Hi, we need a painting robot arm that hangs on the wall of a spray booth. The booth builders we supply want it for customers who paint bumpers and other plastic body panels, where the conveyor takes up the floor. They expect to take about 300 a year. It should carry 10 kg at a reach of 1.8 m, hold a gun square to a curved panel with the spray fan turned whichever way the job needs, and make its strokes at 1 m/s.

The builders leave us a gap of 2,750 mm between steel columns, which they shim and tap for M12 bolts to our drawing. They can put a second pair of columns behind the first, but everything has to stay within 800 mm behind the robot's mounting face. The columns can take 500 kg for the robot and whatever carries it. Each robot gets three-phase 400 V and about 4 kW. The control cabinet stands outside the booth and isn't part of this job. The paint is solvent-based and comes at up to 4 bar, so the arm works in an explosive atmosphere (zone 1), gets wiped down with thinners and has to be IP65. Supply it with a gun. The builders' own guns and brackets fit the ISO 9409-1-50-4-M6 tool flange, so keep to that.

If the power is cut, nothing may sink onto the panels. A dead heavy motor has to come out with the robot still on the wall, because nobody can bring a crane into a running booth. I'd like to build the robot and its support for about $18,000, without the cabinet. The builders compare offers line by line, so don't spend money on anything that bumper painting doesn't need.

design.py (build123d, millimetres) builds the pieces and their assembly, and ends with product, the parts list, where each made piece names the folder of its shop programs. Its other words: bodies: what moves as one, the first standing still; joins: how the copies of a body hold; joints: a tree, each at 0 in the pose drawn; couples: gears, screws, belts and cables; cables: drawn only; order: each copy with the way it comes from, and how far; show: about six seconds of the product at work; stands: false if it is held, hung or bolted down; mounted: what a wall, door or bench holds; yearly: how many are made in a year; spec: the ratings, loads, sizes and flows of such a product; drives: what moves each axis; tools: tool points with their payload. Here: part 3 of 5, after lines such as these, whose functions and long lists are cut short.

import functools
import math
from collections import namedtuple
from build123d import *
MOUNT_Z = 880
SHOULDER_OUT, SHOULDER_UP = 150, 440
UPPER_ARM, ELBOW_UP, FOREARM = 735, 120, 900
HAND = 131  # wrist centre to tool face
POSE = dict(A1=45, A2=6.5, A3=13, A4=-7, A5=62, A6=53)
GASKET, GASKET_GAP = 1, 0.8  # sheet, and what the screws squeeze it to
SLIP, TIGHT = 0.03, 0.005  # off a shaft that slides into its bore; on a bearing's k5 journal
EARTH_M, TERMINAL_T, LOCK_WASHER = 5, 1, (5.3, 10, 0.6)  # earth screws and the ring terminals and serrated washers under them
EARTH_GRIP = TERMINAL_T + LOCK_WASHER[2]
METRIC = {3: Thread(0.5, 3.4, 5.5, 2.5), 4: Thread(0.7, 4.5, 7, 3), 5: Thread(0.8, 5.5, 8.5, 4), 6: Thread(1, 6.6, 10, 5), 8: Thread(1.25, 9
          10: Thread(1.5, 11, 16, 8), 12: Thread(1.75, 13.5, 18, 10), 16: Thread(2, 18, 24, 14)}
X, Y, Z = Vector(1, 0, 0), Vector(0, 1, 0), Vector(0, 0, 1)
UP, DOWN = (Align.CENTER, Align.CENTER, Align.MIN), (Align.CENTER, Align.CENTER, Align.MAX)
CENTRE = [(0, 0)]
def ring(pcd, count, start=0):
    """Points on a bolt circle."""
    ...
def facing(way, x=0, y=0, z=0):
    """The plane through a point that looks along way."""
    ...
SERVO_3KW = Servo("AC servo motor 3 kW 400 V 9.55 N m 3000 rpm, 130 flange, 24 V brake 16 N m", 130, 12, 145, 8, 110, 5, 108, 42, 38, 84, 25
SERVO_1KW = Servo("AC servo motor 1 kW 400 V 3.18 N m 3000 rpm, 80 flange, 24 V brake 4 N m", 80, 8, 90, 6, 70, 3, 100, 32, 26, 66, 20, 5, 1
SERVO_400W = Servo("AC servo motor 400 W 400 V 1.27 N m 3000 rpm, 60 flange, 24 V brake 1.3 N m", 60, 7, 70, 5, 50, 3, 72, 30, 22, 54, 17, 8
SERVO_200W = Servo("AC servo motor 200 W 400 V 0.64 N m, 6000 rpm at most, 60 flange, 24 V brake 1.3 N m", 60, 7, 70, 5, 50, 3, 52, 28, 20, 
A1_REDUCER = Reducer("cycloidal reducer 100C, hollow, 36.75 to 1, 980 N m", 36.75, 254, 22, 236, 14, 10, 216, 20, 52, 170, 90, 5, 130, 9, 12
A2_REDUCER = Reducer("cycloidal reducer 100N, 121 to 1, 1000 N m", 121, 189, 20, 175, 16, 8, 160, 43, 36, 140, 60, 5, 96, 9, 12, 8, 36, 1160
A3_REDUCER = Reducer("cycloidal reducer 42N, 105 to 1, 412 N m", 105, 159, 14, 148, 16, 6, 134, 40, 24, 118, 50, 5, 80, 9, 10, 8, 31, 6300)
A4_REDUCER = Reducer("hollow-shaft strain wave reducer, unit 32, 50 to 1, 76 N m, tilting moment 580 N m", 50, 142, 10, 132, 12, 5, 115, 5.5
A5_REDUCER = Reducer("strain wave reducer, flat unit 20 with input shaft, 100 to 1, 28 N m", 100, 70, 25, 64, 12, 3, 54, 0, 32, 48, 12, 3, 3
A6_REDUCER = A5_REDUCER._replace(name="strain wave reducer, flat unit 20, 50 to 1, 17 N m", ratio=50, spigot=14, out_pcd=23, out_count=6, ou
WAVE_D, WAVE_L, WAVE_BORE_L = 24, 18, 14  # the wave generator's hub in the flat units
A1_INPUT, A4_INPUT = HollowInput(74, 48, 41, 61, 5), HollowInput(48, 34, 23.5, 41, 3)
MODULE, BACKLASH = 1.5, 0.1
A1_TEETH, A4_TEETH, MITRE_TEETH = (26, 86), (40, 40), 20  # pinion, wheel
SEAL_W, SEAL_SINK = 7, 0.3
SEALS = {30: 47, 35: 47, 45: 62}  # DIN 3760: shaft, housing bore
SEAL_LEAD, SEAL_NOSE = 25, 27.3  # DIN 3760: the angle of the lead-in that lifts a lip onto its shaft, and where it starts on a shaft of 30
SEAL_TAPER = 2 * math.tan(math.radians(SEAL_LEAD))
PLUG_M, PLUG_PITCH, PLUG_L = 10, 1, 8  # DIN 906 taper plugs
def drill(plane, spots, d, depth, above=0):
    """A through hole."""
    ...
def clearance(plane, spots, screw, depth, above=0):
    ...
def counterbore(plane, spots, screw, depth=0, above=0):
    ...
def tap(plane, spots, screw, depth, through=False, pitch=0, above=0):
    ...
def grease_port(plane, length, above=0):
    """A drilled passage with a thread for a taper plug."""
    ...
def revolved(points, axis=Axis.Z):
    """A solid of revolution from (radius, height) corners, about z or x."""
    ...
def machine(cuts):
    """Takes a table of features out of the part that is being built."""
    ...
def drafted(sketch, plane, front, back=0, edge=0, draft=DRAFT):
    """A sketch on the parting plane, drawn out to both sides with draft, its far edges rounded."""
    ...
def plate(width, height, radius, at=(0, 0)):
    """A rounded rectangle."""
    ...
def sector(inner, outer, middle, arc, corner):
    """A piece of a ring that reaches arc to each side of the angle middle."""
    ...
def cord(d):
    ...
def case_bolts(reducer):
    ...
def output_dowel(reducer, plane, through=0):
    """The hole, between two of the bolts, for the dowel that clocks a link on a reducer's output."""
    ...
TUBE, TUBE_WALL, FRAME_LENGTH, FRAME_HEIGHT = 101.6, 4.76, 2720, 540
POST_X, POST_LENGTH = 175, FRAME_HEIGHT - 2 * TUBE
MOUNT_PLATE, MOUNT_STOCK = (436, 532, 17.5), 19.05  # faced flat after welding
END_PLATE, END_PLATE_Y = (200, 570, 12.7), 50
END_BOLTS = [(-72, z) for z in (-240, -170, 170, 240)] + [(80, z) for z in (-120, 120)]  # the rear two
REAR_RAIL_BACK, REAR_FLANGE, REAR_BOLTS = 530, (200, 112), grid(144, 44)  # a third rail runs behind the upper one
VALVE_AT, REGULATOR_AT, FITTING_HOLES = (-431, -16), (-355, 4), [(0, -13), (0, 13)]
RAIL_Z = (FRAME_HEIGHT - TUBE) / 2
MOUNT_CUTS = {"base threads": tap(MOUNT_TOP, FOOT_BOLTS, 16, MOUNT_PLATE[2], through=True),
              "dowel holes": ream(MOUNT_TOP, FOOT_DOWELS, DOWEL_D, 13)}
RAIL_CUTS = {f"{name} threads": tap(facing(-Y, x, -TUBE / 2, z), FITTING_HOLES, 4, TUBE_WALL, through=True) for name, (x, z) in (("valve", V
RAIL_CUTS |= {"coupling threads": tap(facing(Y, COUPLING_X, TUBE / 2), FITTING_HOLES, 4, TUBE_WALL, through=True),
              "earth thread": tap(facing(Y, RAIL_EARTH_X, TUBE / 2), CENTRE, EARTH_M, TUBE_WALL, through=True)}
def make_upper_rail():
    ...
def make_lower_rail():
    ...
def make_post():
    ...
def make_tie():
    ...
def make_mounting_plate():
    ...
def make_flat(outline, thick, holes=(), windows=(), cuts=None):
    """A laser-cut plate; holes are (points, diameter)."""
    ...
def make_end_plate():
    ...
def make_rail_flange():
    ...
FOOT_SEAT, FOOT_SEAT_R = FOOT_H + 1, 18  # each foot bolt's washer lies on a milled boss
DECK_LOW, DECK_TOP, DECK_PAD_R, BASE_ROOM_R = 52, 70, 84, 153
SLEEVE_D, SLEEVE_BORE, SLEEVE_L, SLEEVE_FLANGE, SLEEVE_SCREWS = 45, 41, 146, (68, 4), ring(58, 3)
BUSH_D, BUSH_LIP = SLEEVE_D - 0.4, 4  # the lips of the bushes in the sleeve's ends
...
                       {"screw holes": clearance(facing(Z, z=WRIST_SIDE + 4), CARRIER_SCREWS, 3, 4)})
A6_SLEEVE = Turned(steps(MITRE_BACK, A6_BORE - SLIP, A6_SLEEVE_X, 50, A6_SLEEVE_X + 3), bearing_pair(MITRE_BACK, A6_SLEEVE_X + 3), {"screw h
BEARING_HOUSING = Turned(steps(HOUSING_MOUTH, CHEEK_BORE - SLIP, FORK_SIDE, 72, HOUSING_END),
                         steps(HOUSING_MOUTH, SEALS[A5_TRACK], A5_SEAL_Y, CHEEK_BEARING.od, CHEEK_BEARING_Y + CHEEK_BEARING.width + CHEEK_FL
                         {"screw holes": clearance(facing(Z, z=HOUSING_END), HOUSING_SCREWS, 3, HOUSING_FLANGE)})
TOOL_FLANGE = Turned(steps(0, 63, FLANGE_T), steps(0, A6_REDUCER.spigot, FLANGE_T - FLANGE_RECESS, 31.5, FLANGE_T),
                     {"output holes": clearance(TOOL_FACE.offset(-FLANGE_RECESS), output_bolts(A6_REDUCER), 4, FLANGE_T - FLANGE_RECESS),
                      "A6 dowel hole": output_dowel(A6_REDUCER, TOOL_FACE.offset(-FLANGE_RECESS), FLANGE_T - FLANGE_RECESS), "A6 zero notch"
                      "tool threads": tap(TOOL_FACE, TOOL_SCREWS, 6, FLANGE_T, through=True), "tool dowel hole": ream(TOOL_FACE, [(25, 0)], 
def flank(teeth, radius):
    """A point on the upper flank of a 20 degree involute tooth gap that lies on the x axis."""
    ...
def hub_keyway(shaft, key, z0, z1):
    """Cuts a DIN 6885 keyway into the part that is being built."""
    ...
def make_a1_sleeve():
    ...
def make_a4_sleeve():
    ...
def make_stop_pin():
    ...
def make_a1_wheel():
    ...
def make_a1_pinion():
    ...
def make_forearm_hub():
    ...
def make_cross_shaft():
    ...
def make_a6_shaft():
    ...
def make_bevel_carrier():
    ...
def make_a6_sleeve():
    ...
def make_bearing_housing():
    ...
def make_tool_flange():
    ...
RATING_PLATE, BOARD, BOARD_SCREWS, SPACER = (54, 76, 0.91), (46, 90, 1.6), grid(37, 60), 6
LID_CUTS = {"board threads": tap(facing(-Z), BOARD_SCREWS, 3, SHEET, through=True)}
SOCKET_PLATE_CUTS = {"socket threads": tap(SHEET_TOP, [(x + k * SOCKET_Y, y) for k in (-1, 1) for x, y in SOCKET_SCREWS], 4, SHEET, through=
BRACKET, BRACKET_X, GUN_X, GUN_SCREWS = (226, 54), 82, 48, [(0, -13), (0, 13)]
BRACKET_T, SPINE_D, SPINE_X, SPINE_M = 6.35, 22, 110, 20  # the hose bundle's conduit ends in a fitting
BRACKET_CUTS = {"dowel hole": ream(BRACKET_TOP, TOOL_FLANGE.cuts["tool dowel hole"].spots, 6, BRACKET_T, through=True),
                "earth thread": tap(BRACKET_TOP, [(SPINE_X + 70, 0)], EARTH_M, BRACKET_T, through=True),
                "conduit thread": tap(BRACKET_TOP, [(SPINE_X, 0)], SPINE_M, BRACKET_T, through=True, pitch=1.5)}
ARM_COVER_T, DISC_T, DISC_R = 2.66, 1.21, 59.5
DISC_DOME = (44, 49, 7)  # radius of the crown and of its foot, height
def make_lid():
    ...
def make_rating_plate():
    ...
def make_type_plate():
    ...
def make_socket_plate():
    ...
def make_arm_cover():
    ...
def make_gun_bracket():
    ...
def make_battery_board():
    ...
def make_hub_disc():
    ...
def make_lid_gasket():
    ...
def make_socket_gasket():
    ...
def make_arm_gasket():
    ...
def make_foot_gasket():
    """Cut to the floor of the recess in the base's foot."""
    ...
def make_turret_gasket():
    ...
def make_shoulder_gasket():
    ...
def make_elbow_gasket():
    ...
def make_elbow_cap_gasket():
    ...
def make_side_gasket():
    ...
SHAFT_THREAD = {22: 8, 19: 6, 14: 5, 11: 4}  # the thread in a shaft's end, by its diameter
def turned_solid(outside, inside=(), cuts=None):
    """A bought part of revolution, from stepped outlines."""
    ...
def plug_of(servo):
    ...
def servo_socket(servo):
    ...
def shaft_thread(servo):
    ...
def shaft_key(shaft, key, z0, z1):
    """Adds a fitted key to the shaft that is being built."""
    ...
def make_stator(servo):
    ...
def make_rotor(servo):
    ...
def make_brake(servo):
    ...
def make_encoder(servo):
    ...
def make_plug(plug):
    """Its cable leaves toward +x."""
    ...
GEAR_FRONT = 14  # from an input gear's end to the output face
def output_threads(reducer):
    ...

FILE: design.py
def output_cuts(reducer):
    """Threads and dowel hole; A1's carrier also has a grease hole, and A6's hollow output a thread for a plug."""
    front = facing(Z, z=reducer.out)
    more = {A1_REDUCER: {"grease hole": drill(front, ring(2 * A1_DRAIN_R, 1, -A1_DRAIN_ANGLE), DRAIN_D, reducer.out / 2)},
            A6_REDUCER: {"A6 outlet": grease_port(front.offset(reducer.spigot_h), 0)}}
    return output_threads(reducer) | {"dowel hole": output_dowel(reducer, front)} | more.get(reducer, {})


def input_threads(hollow):
    return {"wheel threads": tap(facing(-Z, z=-hollow.end), ring(hollow.pcd, 6), hollow.screw, 2 * hollow.screw)}


def carrier_outline(reducer, play=0):
    """The output, with the race of its main bearing."""
    race = reducer.out / 2
    return steps(-reducer.rear, reducer.carrier + play, race - 3 - play, reducer.carrier + 4 + play, race + 3 + play, reducer.carrier + play, reducer.out - 3)


def input_outline(reducer, hollow, low, play=0):
    """A hollow input shaft, with the race of its bearing."""
    return steps(low, hollow.d + play, 4 - reducer.rear - play, hollow.d + 4 + play, 10 - reducer.rear + play, hollow.d + play, reducer.out - 12 + play)


def make_reducer_case(reducer):
    rear = steps(-reducer.rear, reducer.body - SLIP, 0) if reducer.rear else []
    outside = rear + steps(0, reducer.od - SLIP, reducer.thick, reducer.body - SLIP, reducer.out - 3)
    return turned_solid(outside, carrier_outline(reducer, 0.1), {"holes": clearance(facing(-Z), case_bolts(reducer), reducer.screw, reducer.thick)})


def make_reducer_output(reducer, hollow=None):
    end = reducer.out + reducer.spigot_h
    inside = steps(-reducer.rear, reducer.bore, end) if reducer.rear else steps(0, WAVE_D + 0.1, WAVE_L + 0.5, reducer.bore, end)
    if hollow:
        inside = input_outline(reducer, hollow, -reducer.rear, 0.1) + steps(reducer.out - 11.9, hollow.bore, end)
    outside = carrier_outline(reducer)[:-1] + [(reducer.carrier, reducer.out)] + steps(reducer.out, reducer.spigot - SLIP, end)
    return turned_solid(outside, inside, output_cuts(reducer))


def make_hollow_input(reducer, hollow):
    return turned_solid(input_outline(reducer, hollow, -hollow.end), steps(-hollow.end, hollow.bore, reducer.out - 12), input_threads(hollow))


def make_input_gear(reducer, servo, motor_z):
    """A cycloidal reducer's input gear, keyed on the motor's shaft and drawn on by a screw through it."""
    low, seat, high = motor_z + servo.neck_l, motor_z + servo.shaft_l + 1, reducer.out - GEAR_FRONT
    d = reducer.bore - 1
    outside = [*seal_lead(d, SEAL_NOSE, low, -1), (d, high)] if reducer == A3_REDUCER else steps(low, d, high)  # A3's runs in a lip seal
    with BuildPart() as gear:
        add(turned_solid(outside, steps(low, servo.shaft + SLIP, seat, METRIC[SHAFT_THREAD[servo.shaft]].clear, high)))
        hub_keyway(servo.shaft, servo.key, low, seat)
    return gear.part


def make_a5_input():
    with BuildPart() as shaft:
        add(turned_solid(steps(-PULLEY_L - 0.5, SHAFT_END - SLIP, -0.5, 14.5, 0, WAVE_D, WAVE_L)))
        shaft_key(SHAFT_END, SHAFT_KEY[0], -PULLEY_L + 1, SHAFT_KEY[1] - PULLEY_L + 1)
    return shaft.part


def make_a6_input():
    with BuildPart() as hub:
        add(turned_solid(steps(0, WAVE_D, WAVE_L), steps(0, SHAFT_END, WAVE_BORE_L, METRIC[4].clear, WAVE_L)))
        hub_keyway(SHAFT_END, SHAFT_KEY[0], 0, WAVE_BORE_L)
    return hub.part


# ------------------------------------------------------------------ bought: the wrist's pulleys, belts and mitre gears
BELT_PITCH, BELT_W, BELT_BACK, BELT_LAND, PULLEY_TEETH = 3, 9, 0.8, 0.38, 30  # HTD 3M
PULLEY_R, BELT_Y = BELT_PITCH * PULLEY_TEETH / (2 * math.pi), (PULLEY_L - BELT_W) / 2
MITRE_HUB, MITRE_FACE, SET_SCREW_L = 20, 6, 4
PULLEY_CUTS = {"set screw": tap(facing(Y, y=PULLEY_R, z=PULLEY_L / 2), CENTRE, 3, PULLEY_R - 4, through=True)}
MITRE_CUTS = {"set screw": tap(facing(Y, y=MITRE_HUB / 2, z=MITRE_BACK - 3.5), CENTRE, 3, MITRE_HUB / 2 - 4, through=True)}


@functools.cache
def make_pulley():
    low, high, land = 1.25, PULLEY_L - 1.25, PULLEY_R - BELT_LAND
    with BuildPart() as pulley:
        add(turned_solid(steps(0, 32, low, 2 * land, high, 32, PULLEY_L), steps(0, SHAFT_END + SLIP, PULLEY_L), PULLEY_CUTS))
        with Locations((0, 0, low)), PolarLocations(land - 0.28, PULLEY_TEETH, 90):
            Cylinder(1, high - low, align=UP, mode=Mode.SUBTRACT)
        hub_keyway(SHAFT_END, SHAFT_KEY[0], 0, PULLEY_L)
    return pulley.part


def belt_teeth(centres):
    return 2 * centres // BELT_PITCH + PULLEY_TEETH


def make_belt(centres):
    r, half = PULLEY_R - BELT_LAND - 0.25, PULLEY_TEETH // 2
    bend = [(r * math.sin(math.pi * k / half), r * math.cos(math.pi * k / half)) for k in range(half)]
    run = [(-x, -r) for x in range(0, centres, BELT_PITCH)]
    with BuildPart() as belt:
        with BuildSketch():
            with Locations((-centres / 2, 0)):
                SlotCenterToCenter(centres, 2 * (PULLEY_R + BELT_BACK))
                SlotCenterToCenter(centres, 2 * (PULLEY_R - BELT_LAND), mode=Mode.SUBTRACT)
            with Locations(*bend, *run, *[(-centres - x, -y) for x, y in bend + run]):
                Circle(0.85)
        extrude(amount=BELT_W)
    return belt.part


@functools.cache
def make_mitre_gear():
    """Its cones meet at the origin; the teeth have the form of their back cone's spur gear."""
    r, lean = MODULE * MITRE_TEETH / 2, math.sqrt(0.5)
    toe = 1 - MITRE_FACE * lean / r
    heel = [(r + k * MODULE * lean, r - k * MODULE * lean) for k in (1, -2.5)]
    front = [(toe * x, toe * z) for x, z in heel]
    side = [flank(MITRE_TEETH / lean, r / lean + k * MODULE) for k in (-1.25, -0.5, 0, 0.5, 1.3)]
    section = [Vector(x * lean, k * (y + BACKLASH / 4), 2 * r - x * lean) for k in (1, -1) for x, y in side[::k]]
    gap = Solid.make_loft([Wire.make_polygon([p * k for p in section]) for k in (toe - 0.1, 1.02)])
    with BuildPart() as gear:
        add(revolved([(SHAFT_END / 2, front[1][1]), front[1], front[0], *heel, (MITRE_HUB / 2, heel[1][1]), (MITRE_HUB / 2, MITRE_BACK - 0.5), (7.2, MITRE_BACK - 0.5), (7.2, MITRE_BACK), (SHAFT_END / 2, MITRE_BACK)]))
        with PolarLocations(0, MITRE_TEETH):
            add(gap, mode=Mode.SUBTRACT)
        hub_keyway(SHAFT_END, SHAFT_KEY[0], 0, MITRE_BACK)
        machine(MITRE_CUTS)
    return gear.part


# ------------------------------------------------------------------ bought: fasteners, bearings and seals
END_WASHERS = {8: (28, 3), 5: (18, 2)}  # DIN 440: outside, thickness
FOOT_WASHER, EYE_SHANK = (30, 3), 17
TERMINAL = (9.5, 12, 25.5, 6.7)  # ring; from the screw to the barrel and to its end; barrel


@functools.cache
def make_screw(d, length):
    """ISO 4762."""
    with BuildPart() as screw:
        add(turned_solid([(d, -length), (d, 0), (METRIC[d].head, 0), (METRIC[d].head, 0.9 * d), (METRIC[d].head - 0.2 * d, d)]))
        with BuildSketch(Plane.XY.offset(d)):
            RegularPolygon(METRIC[d].key / 2, 6, major_radius=False)
        extrude(amount=-0.55 * d, mode=Mode.SUBTRACT)
    return screw.part


@functools.cache
def make_bolt(d, length):
    """ISO 4017."""
    with BuildPart() as bolt:
        with BuildSketch():
            RegularPolygon(METRIC[d].head / 2, 6, major_radius=False)
        extrude(amount=0.625 * d)
        Cylinder(d / 2, length, align=DOWN)
    return bolt.part


@functools.cache
def make_pin(d, length, up=UP):
    with BuildPart() as pin:
        Cylinder(d / 2, length, align=up)
        chamfer(pin.edges().filter_by(GeomType.CIRCLE), d / 12)
    return pin.part


@functools.cache
def make_ring(bore_d, outside, height):
    return turned_solid(steps(0, outside, height), steps(0, bore_d, height))


def make_bearing_ring(bearing, outer=False):
    d, play, middle = (bearing.outer, 0.02, bearing.width / 2) if outer else (bearing.inner, 0, bearing.width / 2)
    race = steps(0, d, middle - 1.5 - play, d + 4, middle + 1.5 + play, d, bearing.width)
    return turned_solid(steps(0, bearing.od, bearing.width), race) if outer else turned_solid(race, steps(0, bearing.bore, bearing.width))


@functools.cache
def make_key():
    """DIN 6885 A."""
    with BuildPart() as key:
        with BuildSketch():
            SlotOverall(SHAFT_KEY[1], SHAFT_KEY[0], rotation=90)
        extrude(amount=SHAFT_KEY[0])
    return key.part


@functools.cache
def make_seal(shaft, dust_lip=False):
    """DIN 3760 A, or AS with the dust lip; its open side on z = 0."""
    r, rim = shaft / 2, SEALS[shaft] / 2
    heel = [(r, SEAL_W), (r, SEAL_W - 0.5), (r + 1.5, SEAL_W - 1.5)] if dust_lip else [(r + 1.5, SEAL_W)]
    return revolved([(rim, 0), (rim, SEAL_W), *heel, (r, 2.5), (r, 1.5), (r + 2, 0.5), (r + 2.8, 1.5), (r + 2.8, SEAL_W - 2), (rim - 2, SEAL_W - 2), (rim - 2, 0)])


@functools.cache
def make_o_ring(d):
    with BuildPart() as o_ring:
        Torus((d + cord(d)) / 2, cord(d) / 2)
    return o_ring.part


@functools.cache
def make_taper_plug():
    """DIN 906, flush with z = 0."""
    with BuildPart() as plug:
        Cylinder(PLUG_M / 2, PLUG_L, align=DOWN)
        with BuildSketch():
            RegularPolygon(2.5, 6, major_radius=False)
        extrude(amount=-4, mode=Mode.SUBTRACT)
    return plug.part


@functools.cache
def make_terminal():
    """A crimped ring; its lead leaves toward +x."""
    outside, start, end, barrel = TERMINAL
    with BuildPart() as terminal:
        with BuildSketch():
            Circle(outside / 2)
            Rectangle(start + 2, barrel - 2, align=(Align.MIN, Align.CENTER))
            Circle(EARTH_M / 2 + 0.15, mode=Mode.SUBTRACT)
        extrude(amount=TERMINAL_T)
        with Locations(facing(X, start, z=barrel / 2 + 0.2)):
            Cylinder(barrel / 2, end - start, align=UP)
    return terminal.part


@functools.cache
def make_eye_bolt():
    """DIN 580 M10."""
    with BuildPart() as eye:
        add(turned_solid([(10, -EYE_SHANK), (10, 0), (25, 0), (25, 3), (15, 8)]))
        with Locations(Pos(0, 0, 22.5) * Rot(90, 0, 0)):
            Torus(17.5, 4.9)
    return eye.part


def make_buffer(width, height, length):
    with BuildPart() as buffer:
        add(drafted(plate(width, height, 3), Plane.XY, length, edge=1.5, draft=2))
        Cylinder(BUFFER_M / 2, BUFFER_STUD, align=DOWN)
    return buffer.part


def make_elbow_buffer():
    top = facing(Z, z=A3_BUFFER_T)
    with BuildPart() as buffer:
        extrude(sector(*A3_STOP_R, 0, A3_BUFFER_ARC, 2), A3_BUFFER_T, dir=Z)
        machine({"heads": counterbore(top, buffer_screws(0), 8, A3_BUFFER_T - A3_BUFFER_GRIP), "holes": clearance(top, buffer_screws(0), 8, A3_BUFFER_T)})
    return buffer.part


@functools.cache
def make_sleeve_bush():
    """Its rounded lip lies over the end of the tube, which is on z = 0."""
    with BuildPart() as bush:
        add(turned_solid(steps(-12, SLEEVE_BORE, 0, BUSH_D, BUSH_LIP), steps(-12, SLEEVE_BORE - 2.4, BUSH_LIP)))
        fillet(bush.edges().group_by(Axis.Z)[-1].sort_by(SortBy.RADIUS)[0], 2.8)
    return bush.part


def make_tapered_bush():
    """The bush on the A1 sleeve's tip, which leads it into its seal"""
    with BuildPart() as bush:
        add(make_sleeve_bush())
        add(revolved([(BUSH_D / 2, 0), (SLEEVE_D / 2, BUSH_LIP), ((BUSH_D - BUSH_LIP * SEAL_TAPER) / 2, BUSH_LIP)]), mode=Mode.SUBTRACT)
        fillet(bush.edges().sort_by(Axis.Z)[-1], 0.5)
    return bush.part


# ------------------------------------------------------------------ bought: connectors, conduit fittings and paint gear
CONDUIT_D, FITTING_M, FITTING_BORE, FITTING_BEND, FITTING_RUN, GLAND_FLANGE = 36, 40, 30, 37, 20, (50, 8)
HOOD, HOOD_GLAND = (43, 73, 72), 20
CODING_PINS = [(-10, 26, 24), (10, 26, 24)]  # each socket has its own, so that the hoods can't be swapped
PURGE_STEM, PURGE_SOCKET_TAIL = 24, 15  # how far the purge inlet and valve, and the switch's socket, reach in from their seats
GLAND_FLANGE_CUTS = {"fitting thread": tap(facing(Z, z=GLAND_FLANGE[1]), CENTRE, FITTING_M, GLAND_FLANGE[1], through=True, pitch=1.5)}
HOOD_CUTS = {"gland thread": tap(facing(Z, z=HOOD[2]), CENTRE, HOOD_GLAND, 10, pitch=1.5)}
VALVE, REGULATOR, REGULATOR_FOOT, CLIP, CLIP_FLOOR = (26, 40, 26), (72, 12, 48), 4, (12, 26, 24), 4  # regulator: diameter, from and to along x
COUPLING, PILOT_PORT = (92, 40, 26), (52, 64)  # the pilot air's elbow: along the regulator, and from the rail
GUN, GUN_PORTS, NIPPLE_OUT, NOZZLE = (42, 42, 62), [(0, z) for z in (-17, 0, 17)], 16, 1.3
GUN_CUTS = {"mounting threads": tap(facing(-Z), GUN_SCREWS, 6, 10), "ports": tap(facing(-X, -GUN[0] / 2, z=GUN[2] / 2), GUN_PORTS, PLUG_M, 8, pitch=PLUG_PITCH)}


def make_socket(coding_pin):
    with BuildPart() as socket:
        add(make_flat(plate(*SOCKET[:2], 5), SOCKET[2], [(SOCKET_SCREWS, METRIC[4].clear)]))
        with BuildSketch(Plane.XY.offset(-16)):
            RectangleRounded(SOCKET_WINDOW[0] - 1, SOCKET_WINDOW[1] - 1, 3)
        extrude(amount=40)
        with Locations(coding_pin):
            Cylinder(2, 10, align=UP)
    return socket.part


def make_hood(coding_pin):
    with BuildPart() as hood:
        for z, shrink in ((SOCKET[2], 0), (HOOD[2] - 10, 1), (HOOD[2], 5)):
            with BuildSketch(Plane.XY.offset(z)):
                RectangleRounded(HOOD[0] - shrink, HOOD[1] - 2 * shrink, 4)
        loft(ruled=True)
        with BuildSketch():
            RectangleRounded(SOCKET_WINDOW[0] - 0.8, SOCKET_WINDOW[1] - 0.8, 3)
        extrude(amount=coding_pin[2] + 0.5, mode=Mode.SUBTRACT)
        with Locations(coding_pin):
            Cylinder(2.2, 11, align=UP, mode=Mode.SUBTRACT)
        machine(HOOD_CUTS)
    return hood.part


@functools.cache
def make_hood_gland():
    with BuildPart() as gland:
        add(turned_solid(steps(-PLUG_L, HOOD_GLAND, 20) + [(15, 26)]))
        for z, height in ((0, 4), (9, 9)):
            with BuildSketch(Plane.XY.offset(z)):
                RegularPolygon(12, 6, major_radius=False)
            extrude(amount=height)
        Cylinder(6, 60, mode=Mode.SUBTRACT)
    return gland.part


@functools.cache
def make_gland_flange():
    return make_flat(plate(GLAND_FLANGE[0], GLAND_FLANGE[0], 6), GLAND_FLANGE[1], [(GLAND_SCREWS, METRIC[4].clear)], cuts=GLAND_FLANGE_CUTS)


@functools.cache
def make_conduit_union():
    return turned_solid([*steps(0.5 - GLAND_FLANGE[1], FITTING_M, 0, 44, 6, 46, FITTING_RUN + 4), (42, FITTING_RUN + 8)], steps(0.5 - GLAND_FLANGE[1], FITTING_BORE, FITTING_RUN, CONDUIT_D + 1, FITTING_RUN + 8))


@functools.cache
def make_conduit_elbow():
    """It turns the conduit toward +x."""
    with BuildPart() as elbow:
        add(turned_solid(steps(0.5 - GLAND_FLANGE[1], FITTING_M, 0), steps(0.5 - GLAND_FLANGE[1], FITTING_BORE, 0)))
        with BuildSketch():
            Circle(21.5)
            Circle(FITTING_BORE / 2, mode=Mode.SUBTRACT)
        revolve(axis=Axis((FITTING_BEND, 0, 0), Y), revolution_arc=90)
        with Locations(facing(X, FITTING_BEND, z=FITTING_BEND)):
            add(turned_solid([(44, 0), (44, 10), (42, 12)], steps(0, FITTING_BORE, 4, CONDUIT_D + 1, 12)))
    return elbow.part


@functools.cache
def make_hose_clip():
    with BuildPart() as clip:
        add(drafted(plate(*CLIP[:2], 3), Plane.XY, CLIP[2], edge=2, draft=2))
        top = facing(Z, z=CLIP[2])
        machine({"head": counterbore(top, CENTRE, 4, CLIP[2] - CLIP_FLOOR), "hole": clearance(top, CENTRE, 4, CLIP[2])})
    return clip.part


def make_bundle_fitting():
    return turned_solid([*steps(-BRACKET_T, SPINE_M, 0, 27, 5, 30, FITTING_RUN + 4), (27, FITTING_RUN + 7)], steps(-BRACKET_T, 15, 8, SPINE_D + 1, FITTING_RUN + 7))


def make_purge_inlet():
    with BuildPart() as inlet:
        add(turned_solid(steps(-PURGE_STEM, PLUG_M, 0, 12, NIPPLE_OUT)))
        with BuildSketch():
            RegularPolygon(7, 6, major_radius=False)
        extrude(amount=6)
        Hole(2)
    return inlet.part


def make_purge_valve():
    with BuildPart() as valve:
        add(turned_solid(steps(-PURGE_STEM, PURGE_VALVE_M, 8, 44, 30)))
        with BuildSketch():
            RegularPolygon(15, 6, major_radius=False)
        extrude(amount=8)
        machine({"air way": drill(facing(-Z, z=-PURGE_STEM), CENTRE, 10, PURGE_STEM + 22), "vents": drill(facing(Y, y=23, z=17), CENTRE, 8, 46)})
    return valve.part


def make_purge_socket():
    """M12, A-coded, IEC 61076-2-101"""
    with BuildPart() as socket:
        add(turned_solid(steps(-PURGE_SOCKET_TAIL, PURGE_SOCKET_M, 0, 20, 4)))
        add(turned_solid(steps(-5, 12, 4), steps(-5, 8.4, 4)), mode=Mode.SUBTRACT)
        machine({"contacts": drill(facing(Z, z=4), ring(5.5, 4, 45), 1, 9)})
    return socket.part


def make_valve():
    with BuildPart() as valve:
        add(make_flat(plate(*VALVE[:2], 2), VALVE[2], [(FITTING_HOLES, METRIC[4].clear)]))
        with Locations(facing(X, z=VALVE[2] / 2)):
            Cylinder(6, VALVE[0] + 2 * NIPPLE_OUT)
    return valve.part


def make_valve_coil():
    with BuildPart() as coil:
        with BuildSketch(facing(Y, -4, VALVE[1] / 2, VALVE[2] / 2 + 1)):
            RectangleRounded(VALVE[0] + 14, VALVE[2] - 2, 4)
        extrude(amount=34)
    return coil.part


def make_regulator():
    d, low, high = REGULATOR
    with BuildPart() as regulator:
        add(make_flat(plate(40, 40, 3, (12, 0)), REGULATOR_FOOT, [(FITTING_HOLES, METRIC[4].clear)]))
        with Locations(facing(X, z=d / 2 + 2)):
            add(turned_solid([(14, low - 14), (14, low - 2), (44, low), (d, low + 8), (d, high - 10), (40, high), (14, high), (14, high + 12)]))
        with Locations(facing(-Y, high - 12, z=d / 2 + 2)):
            Cylinder(5, d / 2 + 28, align=UP)
        with Locations((PILOT_PORT[0] - 3, 0, PILOT_PORT[1])):
            Box(18, 12, 12)
    return regulator.part


def make_coupling():
    """Where the booth's paint, air, 24 V and earth come in."""
    return make_flat(plate(*COUPLING[:2], 3), COUPLING[2], [(FITTING_HOLES, METRIC[4].clear)])


def make_gun():
    """Its back lies on z = 0; the air cap has two horns."""
    with BuildPart() as gun:
        add(make_flat(plate(*GUN[:2], 4), GUN[2]))
        add(turned_solid([*steps(GUN[2], 26, GUN[2] + 8, 38, GUN[2] + 22), (24, GUN[2] + 26), (6, GUN[2] + 26), (3, GUN[2] + 29)]))
        with Locations(*[Pos(0, k * 11, GUN[2] + 22) for k in (-1, 1)]):
            Cone(5, 3, 14, align=UP)
        machine(GUN_CUTS)
        machine({"paint way": drill(GUN_CUTS["ports"].plane, CENTRE, 5, GUN[0] / 2 + 3), "nozzle": drill(facing(Z, z=GUN[2] + 29), CENTRE, NOZZLE, 6),
                 "needle bore": drill(facing(Z, z=GUN[2] + 23), CENTRE, 4, GUN[2] / 2 + 23)})
    return gun.part


@functools.cache
def make_nipple():
    with BuildPart() as nipple:
        add(turned_solid(steps(-7, PLUG_M, 0, 12, NIPPLE_OUT)))
        with BuildSketch():
            RegularPolygon(6.5, 6, major_radius=False)
        extrude(amount=6)
        Cylinder(2.5, 40, mode=Mode.SUBTRACT)
    return nipple.part


# ------------------------------------------------------------------ where the links and their pieces stand
def turn(angle):
    return Rot(0, 0, angle)


def lift(height):
    return Pos(0, 0, height)


def at_spots(frame, cut, height=0):
    """A place at each spot of a feature, height over its plane."""
    return [frame * cut.plane.location * Pos(x, y, height) for x, y in cut.spots]


FLIP = Rot(180, 0, 0)
WALL = Location()
BASE = Plane((0, 0, MOUNT_Z), -Z, -Y).location
TURRET = BASE * turn(POSE["A1"])
ARM = TURRET * Pos(SHOULDER_OUT, 0, SHOULDER_UP) * Rot(0, POSE["A2"], 0)
ELBOW = ARM * lift(UPPER_ARM) * Rot(0, POSE["A3"] - ELBOW_TILT, 0)
NOSE, FOREARM_LINE = ELBOW * ELBOW_NOSE.location, ELBOW * A4_AXIS
FORE = FOREARM_LINE * Rot(POSE["A4"], 0, 0)
FORK = FORE * Pos(FOREARM, 0, 0)
WRIST = FORK * Rot(0, POSE["A5"], 0)
A6_LINE = WRIST * facing(X).location
FLANGE = A6_LINE * lift(HAND - FLANGE_T) * turn(POSE["A6"])

RAIL_Y = MOUNT_PLATE[2] + TUBE / 2
UPPER_RAIL, LOWER_RAIL = (Pos(0, RAIL_Y, MOUNT_Z + k * RAIL_Z) for k in (1, -1))
REAR_RAIL, TIE = Pos(0, REAR_RAIL_BACK, 0) * UPPER_RAIL, Pos(0, REAR_RAIL_BACK / 2, 0) * UPPER_RAIL * turn(90)
MOUNT = BASE * lift(-MOUNT_PLATE[2])
POSTS = [Pos(k * POST_X, RAIL_Y, MOUNT_Z) * Rot(0, 90, 0) for k in (-1, 1)]
END_PLATES, RAIL_FLANGES = ([facing(X, x, y, z).location for x in (-FRAME_LENGTH / 2 - END_PLATE[2], FRAME_LENGTH / 2)] for y, z in ((END_PLATE_Y, MOUNT_Z), (RAIL_Y + REAR_RAIL_BACK, MOUNT_Z + RAIL_Z)))
WALL_BOLTS = [plates[k] * Pos(x, y) * head for k, head in enumerate((lift(END_PLATE[2]), FLIP)) for plates, holes in ((END_PLATES, END_BOLTS), (RAIL_FLANGES, REAR_BOLTS)) for x, y in holes]
VALVE_ON, REGULATOR_ON, COUPLING_ON, RAIL_EARTH = (LOWER_RAIL * cut.plane.location for cut in RAIL_CUTS.values())
ON_GASKET = lift(GASKET_GAP)
LID_ON, SOCKETS_ON = BASE * BASE_LID.location * ON_GASKET, BASE * BASE_REAR.location * ON_GASKET
BOARD_ON = LID_ON * FLIP * lift(SPACER)
SOCKETS = [SOCKETS_ON * Pos(k * SOCKET_Y, 0, SHEET) for k in (-1, 1)]
HUB, FOREARM_ON = FORE * facing(X, HUB_FROM).location, FORE * facing(X, TUBE_FROM).location * turn(TUBE_ROLL)
BRACKET_ON = FLANGE * lift(FLANGE_T)
GUN_ON = BRACKET_ON * Pos(GUN_X, 0, BRACKET_T)
TIE_MOUNTS = [BASE * BASE_TIE.location * turn(90), ARM * ARM_TIE.location * turn(90), at_spots(NOSE, NOSE_CUTS["clip thread"])[0] * turn(-20)]
TERMINALS = [RAIL_EARTH, at_spots(BASE, BASE_CUTS["earth thread"])[0] * turn(150), ARM * ARM_EARTH.location * turn(65), at_spots(BRACKET_ON, BRACKET_CUTS["earth thread"])[0] * turn(180)]
HATCH_ON, CAP_ON = TURRET * TURRET_HATCH.location, TURRET * TURRET_CAP.location
ROOF_ON, ELBOW_CAP_ON = ELBOW * ELBOW_LID.location, ELBOW * ELBOW_END.location
SIDES_ON = [FORK * plane.location for plane in FORK_SIDES.values()]
DISCS_ON = [ARM * plane.location * Rot(0, 180, 0) * turn(180) * lift(-DISC_DOME[2]) for plane in ARM_DISCS]
GLANDS = [TURRET * TURRET_GLAND.location, *[ARM * plane.location for plane in ARM_GLAND_PLANES], ELBOW * ELBOW_GLAND.location]
FITTINGS = [gland * lift(GLAND_FLANGE[1]) * turn(angle) for gland, angle in zip(GLANDS, (42, -70, 40, 0))]
EYES = [place * turn(angle) for place, angle in zip(at_spots(TURRET, TURRET_CUTS["eye bolt threads"]), (-35, 45))]
BUFFERS_ON = at_spots(TURRET, TURRET_CUTS["buffer threads"])
STOP_ON, STOP_SCREW_ON = BASE * STOP_SEAT.location, BASE * facing(Y, y=STOP_R + (STOP_PIN_D - SLIP) / 2 + STOP_SET_SCREW[1], z=BASE_CUTS["stop screw thread"].plane.origin.Z).location
PURGE_INLET, PURGE_VALVE, PURGE_SOCKET = (BASE * plane.location for plane, *_ in PURGE_PORTS.values())
BUNDLE_END = at_spots(BRACKET_ON, BRACKET_CUTS["conduit thread"], -BRACKET_T)[0] * FLIP
TYPE_PLATE_ON = ELBOW * ELBOW_BACK.location

# Each drive: its motor, the plane of the motor's flange, the body that carries it.
Motor = namedtuple("Motor", "servo place body")

MOTOR_PLATES = [side * Pos(-centres, 0) for side, centres in zip(SIDES_ON, (A5_BELT, A6_BELT))]
MOTORS = {"A1": Motor(SERVO_3KW, TURRET * A1_MOTOR.location * turn(-90), "turret"), "A2": Motor(SERVO_3KW, TURRET * A2_MOTOR.location * turn(90), "turret"),
          "A3": Motor(SERVO_1KW, ELBOW * A3_MOTOR.location, "elbow"), "A4": Motor(SERVO_400W, NOSE * A4_MOTOR.location * turn(-90), "elbow"),
          "A5": Motor(SERVO_200W, MOTOR_PLATES[0] * FLIP, "forearm"), "A6": Motor(SERVO_200W, MOTOR_PLATES[1] * FLIP * turn(180), "forearm")}
PLUG_TURNS = {"A1": 90, "A2": 25, "A3": -90, "A4": 180, "A5": -135, "A6": -90}
PLUGS = {axis: at_spots(motor.place, servo_socket(motor.servo)["socket"])[0] * turn(PLUG_TURNS[axis]) for axis, motor in MOTORS.items()}
ROTORS = {axis: motor.place for axis, motor in MOTORS.items()} | {"A1": TURRET * A1_MOTOR.location, "A4": NOSE * A4_MOTOR.location}
PINIONS = {axis: ROTORS[axis] * lift(-MOTORS[axis].servo.neck_l) * FLIP for axis in ("A1", "A4")}
CASES = {"A1": TURRET * FLOOR_UNDER.location, "A2": TURRET * A2_PLANE.location, "A3": ELBOW * A3_PLANE.location, "A4": NOSE * A4_PLANE.location,
         "A5": FORK * facing(Y, y=-A5_REAR).location, "A6": WRIST * A6_PLANE.location}
OUTPUTS = {"A1": BASE * facing(-Z, z=A1_SEAT).location, "A2": ARM * facing(-Y, y=-A2_SEAT).location, "A3": ARM * facing(-Y, y=-A3_SEAT, z=UPPER_ARM).location,
           "A4": HUB * lift(-A4_REDUCER.out), "A5": WRIST * facing(Y, y=-WRIST_SIDE - A5_REDUCER.out).location, "A6": FLANGE * lift(-A6_REDUCER.out)}
INPUT_GEARS = {"A2": (A2_REDUCER, SERVO_3KW, -A2_SEAT - A2_MOTOR_Y), "A3": (A3_REDUCER, SERVO_1KW, -A3_SEAT - A3_MOTOR_Y)}
GEARS_ON = {axis: ROTORS[axis] * FLIP * lift(-motor_z) for axis, (_, _, motor_z) in INPUT_GEARS.items()}
INPUTS = {"A1": CASES["A1"] * turn(180 / A1_TEETH[1]), "A4": CASES["A4"] * turn(180 / A4_TEETH[1])}
WHEELS = {"A1": INPUTS["A1"] * lift(WHEEL_PILOT - A1_INPUT.end - A1_WHEEL_W), "A4": INPUTS["A4"] * lift(WHEEL_PILOT - A4_INPUT.end - A4_WHEEL_W)}
A1_SLEEVE_ON, A4_SLEEVE_ON = BASE * lift(DECK_LOW), NOSE * lift(-GEAR_CASE_H)
SLEEVE_TIP, SLEEVE_FOOT = A1_SLEEVE_ON * lift(SLEEVE_L), A1_SLEEVE_ON * lift(-SLEEVE_FLANGE[1]) * FLIP
CROSS, CARRIER_ON = FORK * facing(Y).location, WRIST * facing(Y).location
A6_INPUT = A6_LINE * turn(POSE["A5"] - 180 / MITRE_TEETH)
PULLEYS = [ROTORS["A5"] * FLIP * lift(SERVO_200W.neck_l), SIDES_ON[0] * lift(PULLEY_Y - FORK_SIDE), ROTORS["A6"] * FLIP * lift(SERVO_200W.neck_l), CROSS * lift(PULLEY_Y)]
BELTS = [side * lift(PULLEY_Y - FORK_SIDE + BELT_Y) for side in SIDES_ON]
BEARINGS = [line * lift(z) for line, span in ((CROSS, CROSS_SPAN), (A6_INPUT, A6_SLEEVE_X + 3)) for z in (MITRE_BACK, span - SHAFT_BEARING.width)]
KEYS = [place for line, shaft in ((CROSS, CROSS_SHAFT), (A6_INPUT, A6_SHAFT)) for cut in shaft.cuts.values() if cut.kind == "pocket" for place in at_spots(line, cut, -cut.depth)]
SET_SCREW_TOP = SHAFT_END / 2 - SLIP / 2 + SET_SCREW_L
SET_SCREWS = [*[at_spots(pulley, PULLEY_CUTS["set screw"], SET_SCREW_TOP - PULLEY_R)[0] for pulley in PULLEYS],
              *[at_spots(gear, MITRE_CUTS["set screw"], SET_SCREW_TOP - MITRE_HUB / 2)[0] for gear in (CROSS, A6_INPUT)]]
# Grease goes in from outside on the motor's side of each reducer and leaves on its output side; the outlets of A2 and A3 lie under the hub discs.
GREASE_PORTS = {"A1 inlet": ("turret", TURRET, FLOOR_CUTS), "A1 outlet": ("frame", BASE, BASE_CUTS), "A2 inlet": ("turret", TURRET, TURRET_CUTS), "A2 outlet": ("upper arm", ARM, ARM_CUTS),
                "A3 inlet": ("elbow", ELBOW, ELBOW_CUTS), "A3 outlet": ("upper arm", ARM, ARM_CUTS), "A4 inlet": ("elbow", NOSE, NOSE_CUTS), "A4 outlet": ("forearm", HUB, FOREARM_HUB.cuts),
                "gear inlet": ("wrist", WRIST, WRIST_CUTS), "gear outlet": ("wrist", WRIST, WRIST_CUTS), "A6 outlet": ("tool", OUTPUTS["A6"], output_cuts(A6_REDUCER))}
GREASE_PLUGS = {name: frame * cuts[name].plane.location for name, (_, frame, cuts) in GREASE_PORTS.items()}
DECK_PLUGS = at_spots(BASE, BASE_CUTS["deck ports"])
BLANKING_PLUGS = [*at_spots(TURRET, FLOOR_CUTS["clamp ports"]), *at_spots(ELBOW, ELBOW_CUTS["clamp ports"])]
IN_SEAT = FLIP * lift(SEAL_SINK)


def in_step(body, frame, step, d):
    return d, at_spots(frame, step, -step.depth / 2)[0], body


# Each O-ring: its bore, place and body. Machined joints that have neither ring nor gasket are laid in anaerobic flange sealant
O_RINGS = {"A1 output O-ring": in_step("frame", BASE, BASE_CUTS["carrier O-ring step"], A1_REDUCER.spigot),
           "A1 drain O-ring": in_step("frame", BASE, BASE_CUTS["A1 drain O-ring seat"], DRAIN_RING),
           "A1 sleeve O-ring": in_step("frame", BASE, BASE_CUTS["sleeve O-ring step"], SLEEVE_D),
           "A1 case O-ring": in_step("turret", TURRET, FLOOR_CUTS["case O-ring step"], A1_REDUCER.body),
           "A1 motor O-ring": in_step("turret", TURRET, FLOOR_CUTS["A1 motor O-ring step"], SERVO_3KW.pilot),
           "A2 case O-ring": in_step("turret", TURRET, TURRET_CUTS["A2 case O-ring step"], A2_REDUCER.body),
           "A2 motor O-ring": in_step("turret", TURRET, TURRET_CUTS["A2 motor O-ring step"], SERVO_3KW.pilot),
           "A2 output O-ring": in_step("upper arm", ARM, ARM_CUTS["A2 hub O-ring step"], A2_REDUCER.spigot),
           "A3 output O-ring": in_step("upper arm", ARM, ARM_CUTS["A3 hub O-ring step"], A3_REDUCER.spigot),
           "A3 case O-ring": in_step("elbow", ELBOW, ELBOW_CUTS["A3 case O-ring step"], A3_REDUCER.body),
           "A4 case O-ring": in_step("elbow", NOSE, NOSE_CUTS["A4 case O-ring step"], A4_REDUCER.body),
           "A4 sleeve O-ring": in_step("elbow", NOSE, GEAR_CASE_CUTS["sleeve O-ring step"], A4_SLEEVE_D)}

# Each set of dowels: diameter, length, places, the piece that they are pressed into, body.
REDUCERS = {"A1": A1_REDUCER, "A2": A2_REDUCER, "A3": A3_REDUCER, "A4": A4_REDUCER, "A5": A5_REDUCER, "A6": A6_REDUCER}


def dowels(body, seat, frame, holes, length, sunk):
    return holes.size, length, at_spots(frame, holes, -sunk), seat, body


DOWELS = {"Foot dowel": dowels("frame", "Mounting plate", MOUNT, MOUNT_CUTS["dowel holes"], 30, 13),
          "Turret dowel": dowels("turret", "Turret floor", TURRET, FLOOR_CUTS["dowel hole"], 20, 9),
          "Nose dowel": dowels("elbow", "Elbow housing", ELBOW, ELBOW_CUTS["nose dowels"], 16, 9.5),
          "Gear case dowel": dowels("elbow", "Nose", NOSE, NOSE_CUTS["gear case dowel holes"], 12, 6),
          "Tube dowel": dowels("forearm", "Forearm hub", HUB, FOREARM_HUB.cuts["tube dowel hole"], 2 * TUBE_DOWEL, TUBE_DOWEL + 0.5),
          "Fork dowel": dowels("forearm", "Fork", FORK, FORK_CUTS["tube dowel hole"], 2 * TUBE_DOWEL, TUBE_DOWEL + 0.5),
          "Tool dowel": dowels("tool", "Tool flange", FLANGE, TOOL_FLANGE.cuts["tool dowel hole"], 12, 7.5)}
DOWELS |= {f"{axis} dowel": dowels(body, f"{axis} reducer output", OUTPUTS[axis], output_cuts(reducer)["dowel hole"], 2 * reducer.dowel, reducer.dowel + 0.5)
           for (axis, reducer), body in zip(REDUCERS.items(), ("frame", "upper arm", "upper arm", "forearm", "wrist", "tool"))}

# Each set of screws: the threads that it goes into, and how thick the pieces are that it clamps.
# All cap screws are of class 12.9 and, but for the earth screws, go in with medium thread locker, which also seals the through holes
Screws = namedtuple("Screws", "body size length places")
SCREW_LENGTHS = (6, 8, 10, 12, 14, 16, 20, 25, 30, 35, 40, 45, 50, 55, 60, 65, 70)


def screws(body, frame, threads, grip, spots=slice(None)):
    """The longest stock screw that stays clear of the end of its thread."""
    longest = grip + threads.depth + (0.3 if threads.through else -1.5 * threads.pitch)
    return Screws(body, threads.size, max(length for length in SCREW_LENGTHS if length <= longest), at_spots(frame, threads, grip)[spots])


SCREWS = {
    "A1 output screw": screws("frame", OUTPUTS["A1"], *output_threads(A1_REDUCER).values(), DECK_TOP - DECK_LOW),
    "A1 sleeve screw": screws("frame", BASE, BASE_CUTS["sleeve threads"], SLEEVE_FLANGE[1]),
    "Lid screw": screws("frame", BASE, BASE_CUTS["lid threads"], GASKET_GAP + SHEET),
    "Board screw": screws("frame", LID_ON, LID_CUTS["board threads"], SPACER + BOARD[2]),
    "Socket plate screw": screws("frame", BASE, BASE_CUTS["socket plate threads"], GASKET_GAP + SHEET),
    "Socket screw": screws("frame", SOCKETS_ON, SOCKET_PLATE_CUTS["socket threads"], SOCKET[2]),
    "Valve screw": screws("frame", LOWER_RAIL, RAIL_CUTS["valve threads"], VALVE[2]),
    "Regulator screw": screws("frame", LOWER_RAIL, RAIL_CUTS["regulator threads"], REGULATOR_FOOT),
    "Coupling screw": screws("frame", LOWER_RAIL, RAIL_CUTS["coupling threads"], COUPLING[2]),
    "Frame earth screw": screws("frame", LOWER_RAIL, RAIL_CUTS["earth thread"]._replace(depth=7), EARTH_GRIP),  # its tip is inside the tube
    "Base earth screw": screws("frame", BASE, BASE_CUTS["earth thread"], EARTH_GRIP),
    "Base tie screw": screws("frame", BASE, BASE_CUTS["tie thread"], CLIP_FLOOR),
    "A1 case screw": screws("turret", TURRET, FLOOR_CUTS["A1 case threads"], A1_REDUCER.thick),
    "A1 motor screw": screws("turret", TURRET, FLOOR_CUTS["A1 motor threads"], SERVO_3KW.thick),
    "A1 wheel screw": screws("A1 input", INPUTS["A1"], *input_threads(A1_INPUT).values(), A1_WHEEL_W - WHEEL_PILOT - A1_WHEEL.cuts["counterbores"].depth),
    "A1 pinion screw": screws("A1 rotor", ROTORS["A1"], *shaft_thread(SERVO_3KW).values(), A1_PINION_W + SERVO_3KW.neck_l - SERVO_3KW.shaft_l + END_WASHERS[8][1]),
    "Turret screw": screws("turret", TURRET, TURRET_CUTS["floor threads"], FLOOR_THICK - FLOOR_CUTS["turret screw counterbores"].depth),
    "Turret cover screw": screws("turret", TURRET, TURRET_CUTS["hatch threads"], GASKET_GAP + TURRET_COVER.seat),
    "Shoulder cap screw": screws("turret", TURRET, TURRET_CUTS["cap threads"], GASKET_GAP + SHOULDER_CAP.seat),
    "Turret gland screw": screws("turret", TURRET, TURRET_CUTS["gland threads"], GLAND_FLANGE[1]),
    "A2 case screw": screws("turret", TURRET, TURRET_CUTS["A2 case threads"], A2_REDUCER.thick),
    "A2 motor screw": screws("turret", TURRET, TURRET_CUTS["A2 motor threads"], SERVO_3KW.thick),
    "A2 gear screw": screws("A2 rotor", ROTORS["A2"], *shaft_thread(SERVO_3KW).values(), A2_FACE + A2_MOTOR_Y - GEAR_FRONT - SERVO_3KW.shaft_l),
    "A2 output screw": screws("upper arm", OUTPUTS["A2"], *output_threads(A2_REDUCER).values(), HUB_PLATE),
    "A3 output screw": screws("upper arm", OUTPUTS["A3"], *output_threads(A3_REDUCER).values(), HUB_PLATE),
    "A2 disc screw": screws("upper arm", ARM, ARM_CUTS["A2 disc threads"], DISC_T),
    "A3 disc screw": screws("upper arm", ARM, ARM_CUTS["A3 disc threads"], DISC_T),
    "Arm cover screw": screws("upper arm", ARM, ARM_CUTS["cover threads"], GASKET_GAP + ARM_COVER_T),
    "Arm earth screw": screws("upper arm", ARM, ARM_CUTS["earth thread"], EARTH_GRIP),
    "Arm tie screw": screws("upper arm", ARM, ARM_CUTS["tie thread"], CLIP_FLOOR),
    "Lower gland screw": screws("upper arm", ARM, ARM_CUTS["gland 1 threads"], GLAND_FLANGE[1]),
    "Upper gland screw": screws("upper arm", ARM, ARM_CUTS["gland 2 threads"], GLAND_FLANGE[1]),
    "A3 case screw": screws("elbow", ELBOW, ELBOW_CUTS["A3 case threads"], A3_REDUCER.thick),
    "A3 motor screw": screws("elbow", ELBOW, ELBOW_CUTS["A3 motor threads"], SERVO_1KW.thick),
    "A3 gear screw": screws("A3 rotor", ROTORS["A3"], *shaft_thread(SERVO_1KW).values(), A3_FACE + A3_MOTOR_Y - GEAR_FRONT - SERVO_1KW.shaft_l),
    "Elbow gland screw": screws("elbow", ELBOW, ELBOW_CUTS["gland threads"], GLAND_FLANGE[1]),
    "Elbow buffer screw": screws("elbow", ELBOW, ELBOW_CUTS["buffer threads"], A3_BUFFER_GRIP),
    "Elbow cap screw": screws("elbow", ELBOW, ELBOW_CUTS["cap threads"], GASKET_GAP + ELBOW_CAP.seat),
    "Elbow cover screw": screws("elbow", ELBOW, ELBOW_CUTS["cover threads"], GASKET_GAP + ELBOW_COVER.seat, slice(6)),
    "Elbow cover side screw": screws("elbow", ELBOW, ELBOW_CUTS["cover threads"], GASKET_GAP + ELBOW_SIDE_SEAT, slice(6, 8)),
    "Nose screw": screws("elbow", ELBOW, ELBOW_CUTS["nose threads"], NOSE_FLANGE_H - 1),
    "Clip screw": screws("elbow", NOSE, NOSE_CUTS["clip thread"]._replace(depth=8), CLIP_FLOOR),
    "A4 case screw": screws("elbow", NOSE, NOSE_CUTS["A4 case threads"], A4_REDUCER.thick),
    "Gear case screw": screws("elbow", NOSE, NOSE_CUTS["gear case threads"], GEAR_CASE_H - GEAR_CASE_CUTS["counterbores"].depth),
    "A4 motor screw": screws("elbow", NOSE, GEAR_CASE_CUTS["motor threads"], SERVO_400W.thick),
    "A4 sleeve screw": screws("elbow", NOSE, GEAR_CASE_CUTS["sleeve threads"], 3),
    "A4 wheel screw": screws("A4 input", INPUTS["A4"], *input_threads(A4_INPUT).values(), A4_WHEEL_W - WHEEL_PILOT),
    "A4 pinion screw": screws("A4 rotor", ROTORS["A4"], *shaft_thread(SERVO_400W).values(), A4_PINION_W + SERVO_400W.neck_l - SERVO_400W.shaft_l + END_WASHERS[5][1]),
    "A4 output screw": screws("forearm", OUTPUTS["A4"], *output_threads(A4_REDUCER).values(), FOREARM_HUB.cuts["output holes"].depth),
    "Tube screw": screws("forearm", FOREARM_ON, FOREARM_TUBE_CUTS["root threads"], HUB_L - HUB_SCREW_SEAT),
    "Fork screw": screws("forearm", FORK, FORK_CUTS["tube threads"], TIP_FLANGE),
    "A5 motor screw": screws("forearm", MOTOR_PLATES[0], MOTOR_PLATE_CUTS["motor threads"], SERVO_200W.thick),
    "A6 motor screw": screws("forearm", MOTOR_PLATES[1], MOTOR_PLATE_CUTS["motor threads"], SERVO_200W.thick),
    "A5 plate screw": screws("forearm", FORK, FORK_CUTS["right plate threads"], MOTOR_PLATE[2]),
    "A6 plate screw": screws("forearm", FORK, FORK_CUTS["left plate threads"], MOTOR_PLATE[2]),
    "A5 case screw": screws("forearm", FORK, FORK_CUTS["A5 case threads"], A5_REDUCER.thick),
    "Bearing housing screw": screws("forearm", FORK, FORK_CUTS["left cheek threads"], BEARING_HOUSING.cuts["screw holes"].depth),
    "Right cover screw": screws("forearm", FORK, FORK_CUTS["right cover threads"], GASKET_GAP + SIDE_COVER.seat),
    "Left cover screw": screws("forearm", FORK, FORK_CUTS["left cover threads"], GASKET_GAP + SIDE_COVER.seat),
    "A5 output screw": screws("wrist", OUTPUTS["A5"], *output_threads(A5_REDUCER).values(), WRIST_WALL),
    "Carrier screw": screws("wrist", WRIST, WRIST_CUTS["carrier threads"], BEVEL_CARRIER.cuts["screw holes"].depth),
    "A6 sleeve screw": screws("wrist", WRIST, WRIST_CUTS["sleeve threads"], A6_SLEEVE.cuts["screw holes"].depth),
    "A6 case screw": screws("wrist", WRIST, WRIST_CUTS["A6 case threads"], A6_REDUCER.thick),
    "A6 input screw": screws("A6 input", A6_INPUT, A6_SHAFT.cuts["end thread"], A6_SEAT + WAVE_L - A6_SHAFT.outside[-1][1]),
    "A6 output screw": screws("tool", OUTPUTS["A6"], *output_threads(A6_REDUCER).values(), FLANGE_T - FLANGE_RECESS),
    "Bracket screw": screws("tool", FLANGE, TOOL_FLANGE.cuts["tool threads"]._replace(depth=10), BRACKET_T),

    "Gun screw": screws("tool", GUN_ON, GUN_CUTS["mounting threads"], BRACKET_T),
    "Gun earth screw": screws("tool", BRACKET_ON, BRACKET_CUTS["earth thread"], EARTH_GRIP),
}
FOOT_BOLTS_ON = at_spots(MOUNT, MOUNT_CUTS["base threads"], FOOT_SEAT)


def fitted(name):
    row = SCREWS[name]
    return [place * make_screw(row.size, row.length) for place in row.places]


def seated(name):
    d, place, _ = O_RINGS[name]
    return place * make_o_ring(d)


def pinned(name):
    d, length, places, *_ = DOWELS[name]
    return [place * make_pin(d, length) for place in places]


if __name__ == "__main__":
    assembly = Compound(children=[
        UPPER_RAIL * make_upper_rail(),  # Upper rail-1
        REAR_RAIL * make_upper_rail(),  # Upper rail-2
        TIE * make_tie(),  # Tie-1
        *[place * make_rail_flange() for place in RAIL_FLANGES],  # Rail flange
        LOWER_RAIL * make_lower_rail(),  # Lower rail-1
        *[place * make_post() for place in POSTS],  # Post
        MOUNT * make_mounting_plate(),  # Mounting plate-1
        *[place * make_end_plate() for place in END_PLATES],  # End plate
        *[place * make_bolt(12, 30) for place in WALL_BOLTS],  # Wall bolt
        VALVE_ON * make_valve(),  # Valve-1
        VALVE_ON * make_valve_coil(),  # Valve coil-1
        REGULATOR_ON * make_regulator(),  # Paint regulator-1
        COUPLING_ON * make_coupling(),  # Supply coupling-1
        *[place * make_terminal() for place in TERMINALS],  # Earth terminal
        *[place * lift(TERMINAL_T) * make_ring(*LOCK_WASHER) for place in TERMINALS],  # Earth washer
        BASE * make_base(),  # Base-1
        *[place * make_ring(17, *FOOT_WASHER) for place in FOOT_BOLTS_ON],  # Foot washer
        *[place * lift(FOOT_WASHER[1]) * make_bolt(16, 45) for place in FOOT_BOLTS_ON],  # Foot bolt
        A1_SLEEVE_ON * make_a1_sleeve(),  # A1 sleeve-1
        SLEEVE_FOOT * make_sleeve_bush(),  # Sleeve bush-1
        SLEEVE_TIP * make_tapered_bush(),  # Tapered bush-1
        BASE * make_foot_gasket(),  # Foot gasket-1
        STOP_ON * make_stop_pin(),  # Stop pin-1
        STOP_ON * make_ring(STOP_PIN_D, *STOP_SLEEVE),  # Stop sleeve-1
        STOP_SCREW_ON * make_pin(*STOP_SET_SCREW, DOWN),  # Stop set screw-1
        PURGE_INLET * make_purge_inlet(),  # Purge inlet-1
        PURGE_VALVE * make_purge_valve(),  # Purge valve-1
        PURGE_SOCKET * make_purge_socket(),  # Purge socket-1
        *[place * make_taper_plug() for place in DECK_PLUGS],  # Deck plug
        BASE * BASE_LID.location * make_lid_gasket(),  # Lid gasket-1
        LID_ON * make_lid(),  # Lid-1
        LID_ON * lift(SHEET) * make_rating_plate(),  # Rating plate-1
        BOARD_ON * make_battery_board(),  # Battery board-1
        *[place * make_ring(3.2, 6, SPACER) for place in at_spots(LID_ON, LID_CUTS["board threads"])],  # Board spacer
        BASE * BASE_REAR.location * make_socket_gasket(),  # Socket gasket-1
        SOCKETS_ON * make_socket_plate(),  # Socket plate-1
        SOCKETS[0] * make_socket(CODING_PINS[0]),  # Socket-1
        SOCKETS[1] * make_socket(CODING_PINS[1]),  # Wrist socket-1
        SOCKETS[0] * make_hood(CODING_PINS[0]),  # Plug hood-1
        SOCKETS[1] * make_hood(CODING_PINS[1]),  # Wrist plug hood-1
        *[place * lift(HOOD[2]) * make_hood_gland() for place in SOCKETS],  # Hood gland
        TURRET * make_turret_floor(),  # Turret floor-1
        TURRET * make_turret(),  # Turret-1
        HATCH_ON * make_turret_gasket(),  # Turret gasket-1
        HATCH_ON * ON_GASKET * make_turret_cover(),  # Turret cover-1
        CAP_ON * make_shoulder_gasket(),  # Shoulder gasket-1
        CAP_ON * ON_GASKET * make_shoulder_cap(),  # Shoulder cap-1
        *[place * make_eye_bolt() for place in EYES],  # Eye bolt
        BUFFERS_ON[0] * make_buffer(*BUFFERS["rear"][1]),  # Rear buffer-1
        BUFFERS_ON[1] * make_buffer(*BUFFERS["front"][1]),  # Front buffer-1
        ARM * make_upper_arm(),  # Upper arm-1
        ARM * ARM_BACK.location * make_arm_gasket(),  # Arm gasket-1
        ARM * ARM_BACK.location * ON_GASKET * make_arm_cover(),  # Arm cover-1
        *[place * make_hub_disc() for place in DISCS_ON],  # Hub disc
        ELBOW * make_elbow_housing(),  # Elbow housing-1
        TYPE_PLATE_ON * make_type_plate(),  # Type plate-1
        *[ELBOW * ELBOW_FACE.location * turn(middle) * make_elbow_buffer() for middle in A3_BUFFERS],  # Elbow buffer
        ROOF_ON * make_elbow_gasket(),  # Elbow gasket-1
        ROOF_ON * ON_GASKET * make_elbow_cover(),  # Elbow cover-1
        ELBOW_CAP_ON * make_elbow_cap_gasket(),  # Elbow cap gasket-1
        ELBOW_CAP_ON * ON_GASKET * make_elbow_cap(),  # Elbow cap-1
        NOSE * make_nose(),  # Nose-1
        *[place * make_hose_clip() for place in TIE_MOUNTS],  # Tie mount
        NOSE * make_a4_gear_case(),  # A4 gear case-1
        A4_SLEEVE_ON * make_a4_sleeve(),  # A4 sleeve-1
        HUB * make_forearm_hub(),  # Forearm hub-1
        FOREARM_ON * make_forearm_tube(),  # Forearm tube-1
        FORK * make_fork(),  # Fork-1
        *[place * make_side_gasket() for place in SIDES_ON],  # Side gasket
        *[place * ON_GASKET * make_side_cover() for place in SIDES_ON],  # Side cover
        *[place * make_motor_plate() for place in MOTOR_PLATES],  # Motor plate
        CROSS * make_bearing_housing(),  # Bearing housing-1
        WRIST * make_wrist_body(),  # Wrist body-1
        CARRIER_ON * make_bevel_carrier(),  # Bevel carrier-1
        A6_LINE * make_a6_sleeve(),  # A6 sleeve-1
        CROSS * make_cross_shaft(),  # Cross shaft-1
        A6_INPUT * make_a6_shaft(),  # A6 shaft-1
        FLANGE * make_tool_flange(),  # Tool flange-1
        BRACKET_ON * make_gun_bracket(),  # Gun bracket-1
        BUNDLE_END * make_bundle_fitting(),  # Bundle fitting-1
        GUN_ON * make_gun(),  # Spray gun-1
        *[place * make_nipple() for place in at_spots(GUN_ON, GUN_CUTS["ports"])],  # Hose nipple
        *[place * make_gland_flange() for place in GLANDS],  # Gland flange
        *[place * make_conduit_elbow() for place in FITTINGS[:3]],  # Conduit elbow
        FITTINGS[3] * make_conduit_union(),  # Conduit union-1
        MOTORS["A1"].place * make_stator(SERVO_3KW),  # A1 stator-1
        ROTORS["A1"] * make_rotor(SERVO_3KW),  # A1 rotor-1
        MOTORS["A1"].place * make_brake(SERVO_3KW),  # A1 brake-1
        MOTORS["A1"].place * make_encoder(SERVO_3KW),  # A1 encoder-1
        PLUGS["A1"] * make_plug(plug_of(SERVO_3KW)),  # A1 plug-1
        CASES["A1"] * make_reducer_case(A1_REDUCER),  # A1 reducer case-1
        OUTPUTS["A1"] * make_reducer_output(A1_REDUCER, A1_INPUT),  # A1 reducer output-1
        INPUTS["A1"] * make_hollow_input(A1_REDUCER, A1_INPUT),  # A1 reducer input-1
        WHEELS["A1"] * make_a1_wheel(),  # A1 wheel-1
        PINIONS["A1"] * make_a1_pinion(),  # A1 pinion-1
        PINIONS["A1"] * lift(A1_PINION_W) * make_ring(METRIC[8].clear, *END_WASHERS[8]),  # A1 pinion washer-1
        MOTORS["A2"].place * make_stator(SERVO_3KW),  # A2 stator-1
        ROTORS["A2"] * make_rotor(SERVO_3KW),  # A2 rotor-1
        MOTORS["A2"].place * make_brake(SERVO_3KW),  # A2 brake-1
        MOTORS["A2"].place * make_encoder(SERVO_3KW),  # A2 encoder-1
        PLUGS["A2"] * make_plug(plug_of(SERVO_3KW)),  # A2 plug-1
        CASES["A2"] * make_reducer_case(A2_REDUCER),  # A2 reducer case-1
        OUTPUTS["A2"] * make_reducer_output(A2_REDUCER),  # A2 reducer output-1
        GEARS_ON["A2"] * make_input_gear(*INPUT_GEARS["A2"]),  # A2 reducer input-1
        MOTORS["A3"].place * make_stator(SERVO_1KW),  # A3 stator-1
        ROTORS["A3"] * make_rotor(SERVO_1KW),  # A3 rotor-1
        MOTORS["A3"].place * make_brake(SERVO_1KW),  # A3 brake-1
        MOTORS["A3"].place * make_encoder(SERVO_1KW),  # A3 encoder-1
        PLUGS["A3"] * make_plug(plug_of(SERVO_1KW)),  # A3 plug-1
        CASES["A3"] * make_reducer_case(A3_REDUCER),  # A3 reducer case-1
        OUTPUTS["A3"] * make_reducer_output(A3_REDUCER),  # A3 reducer output-1
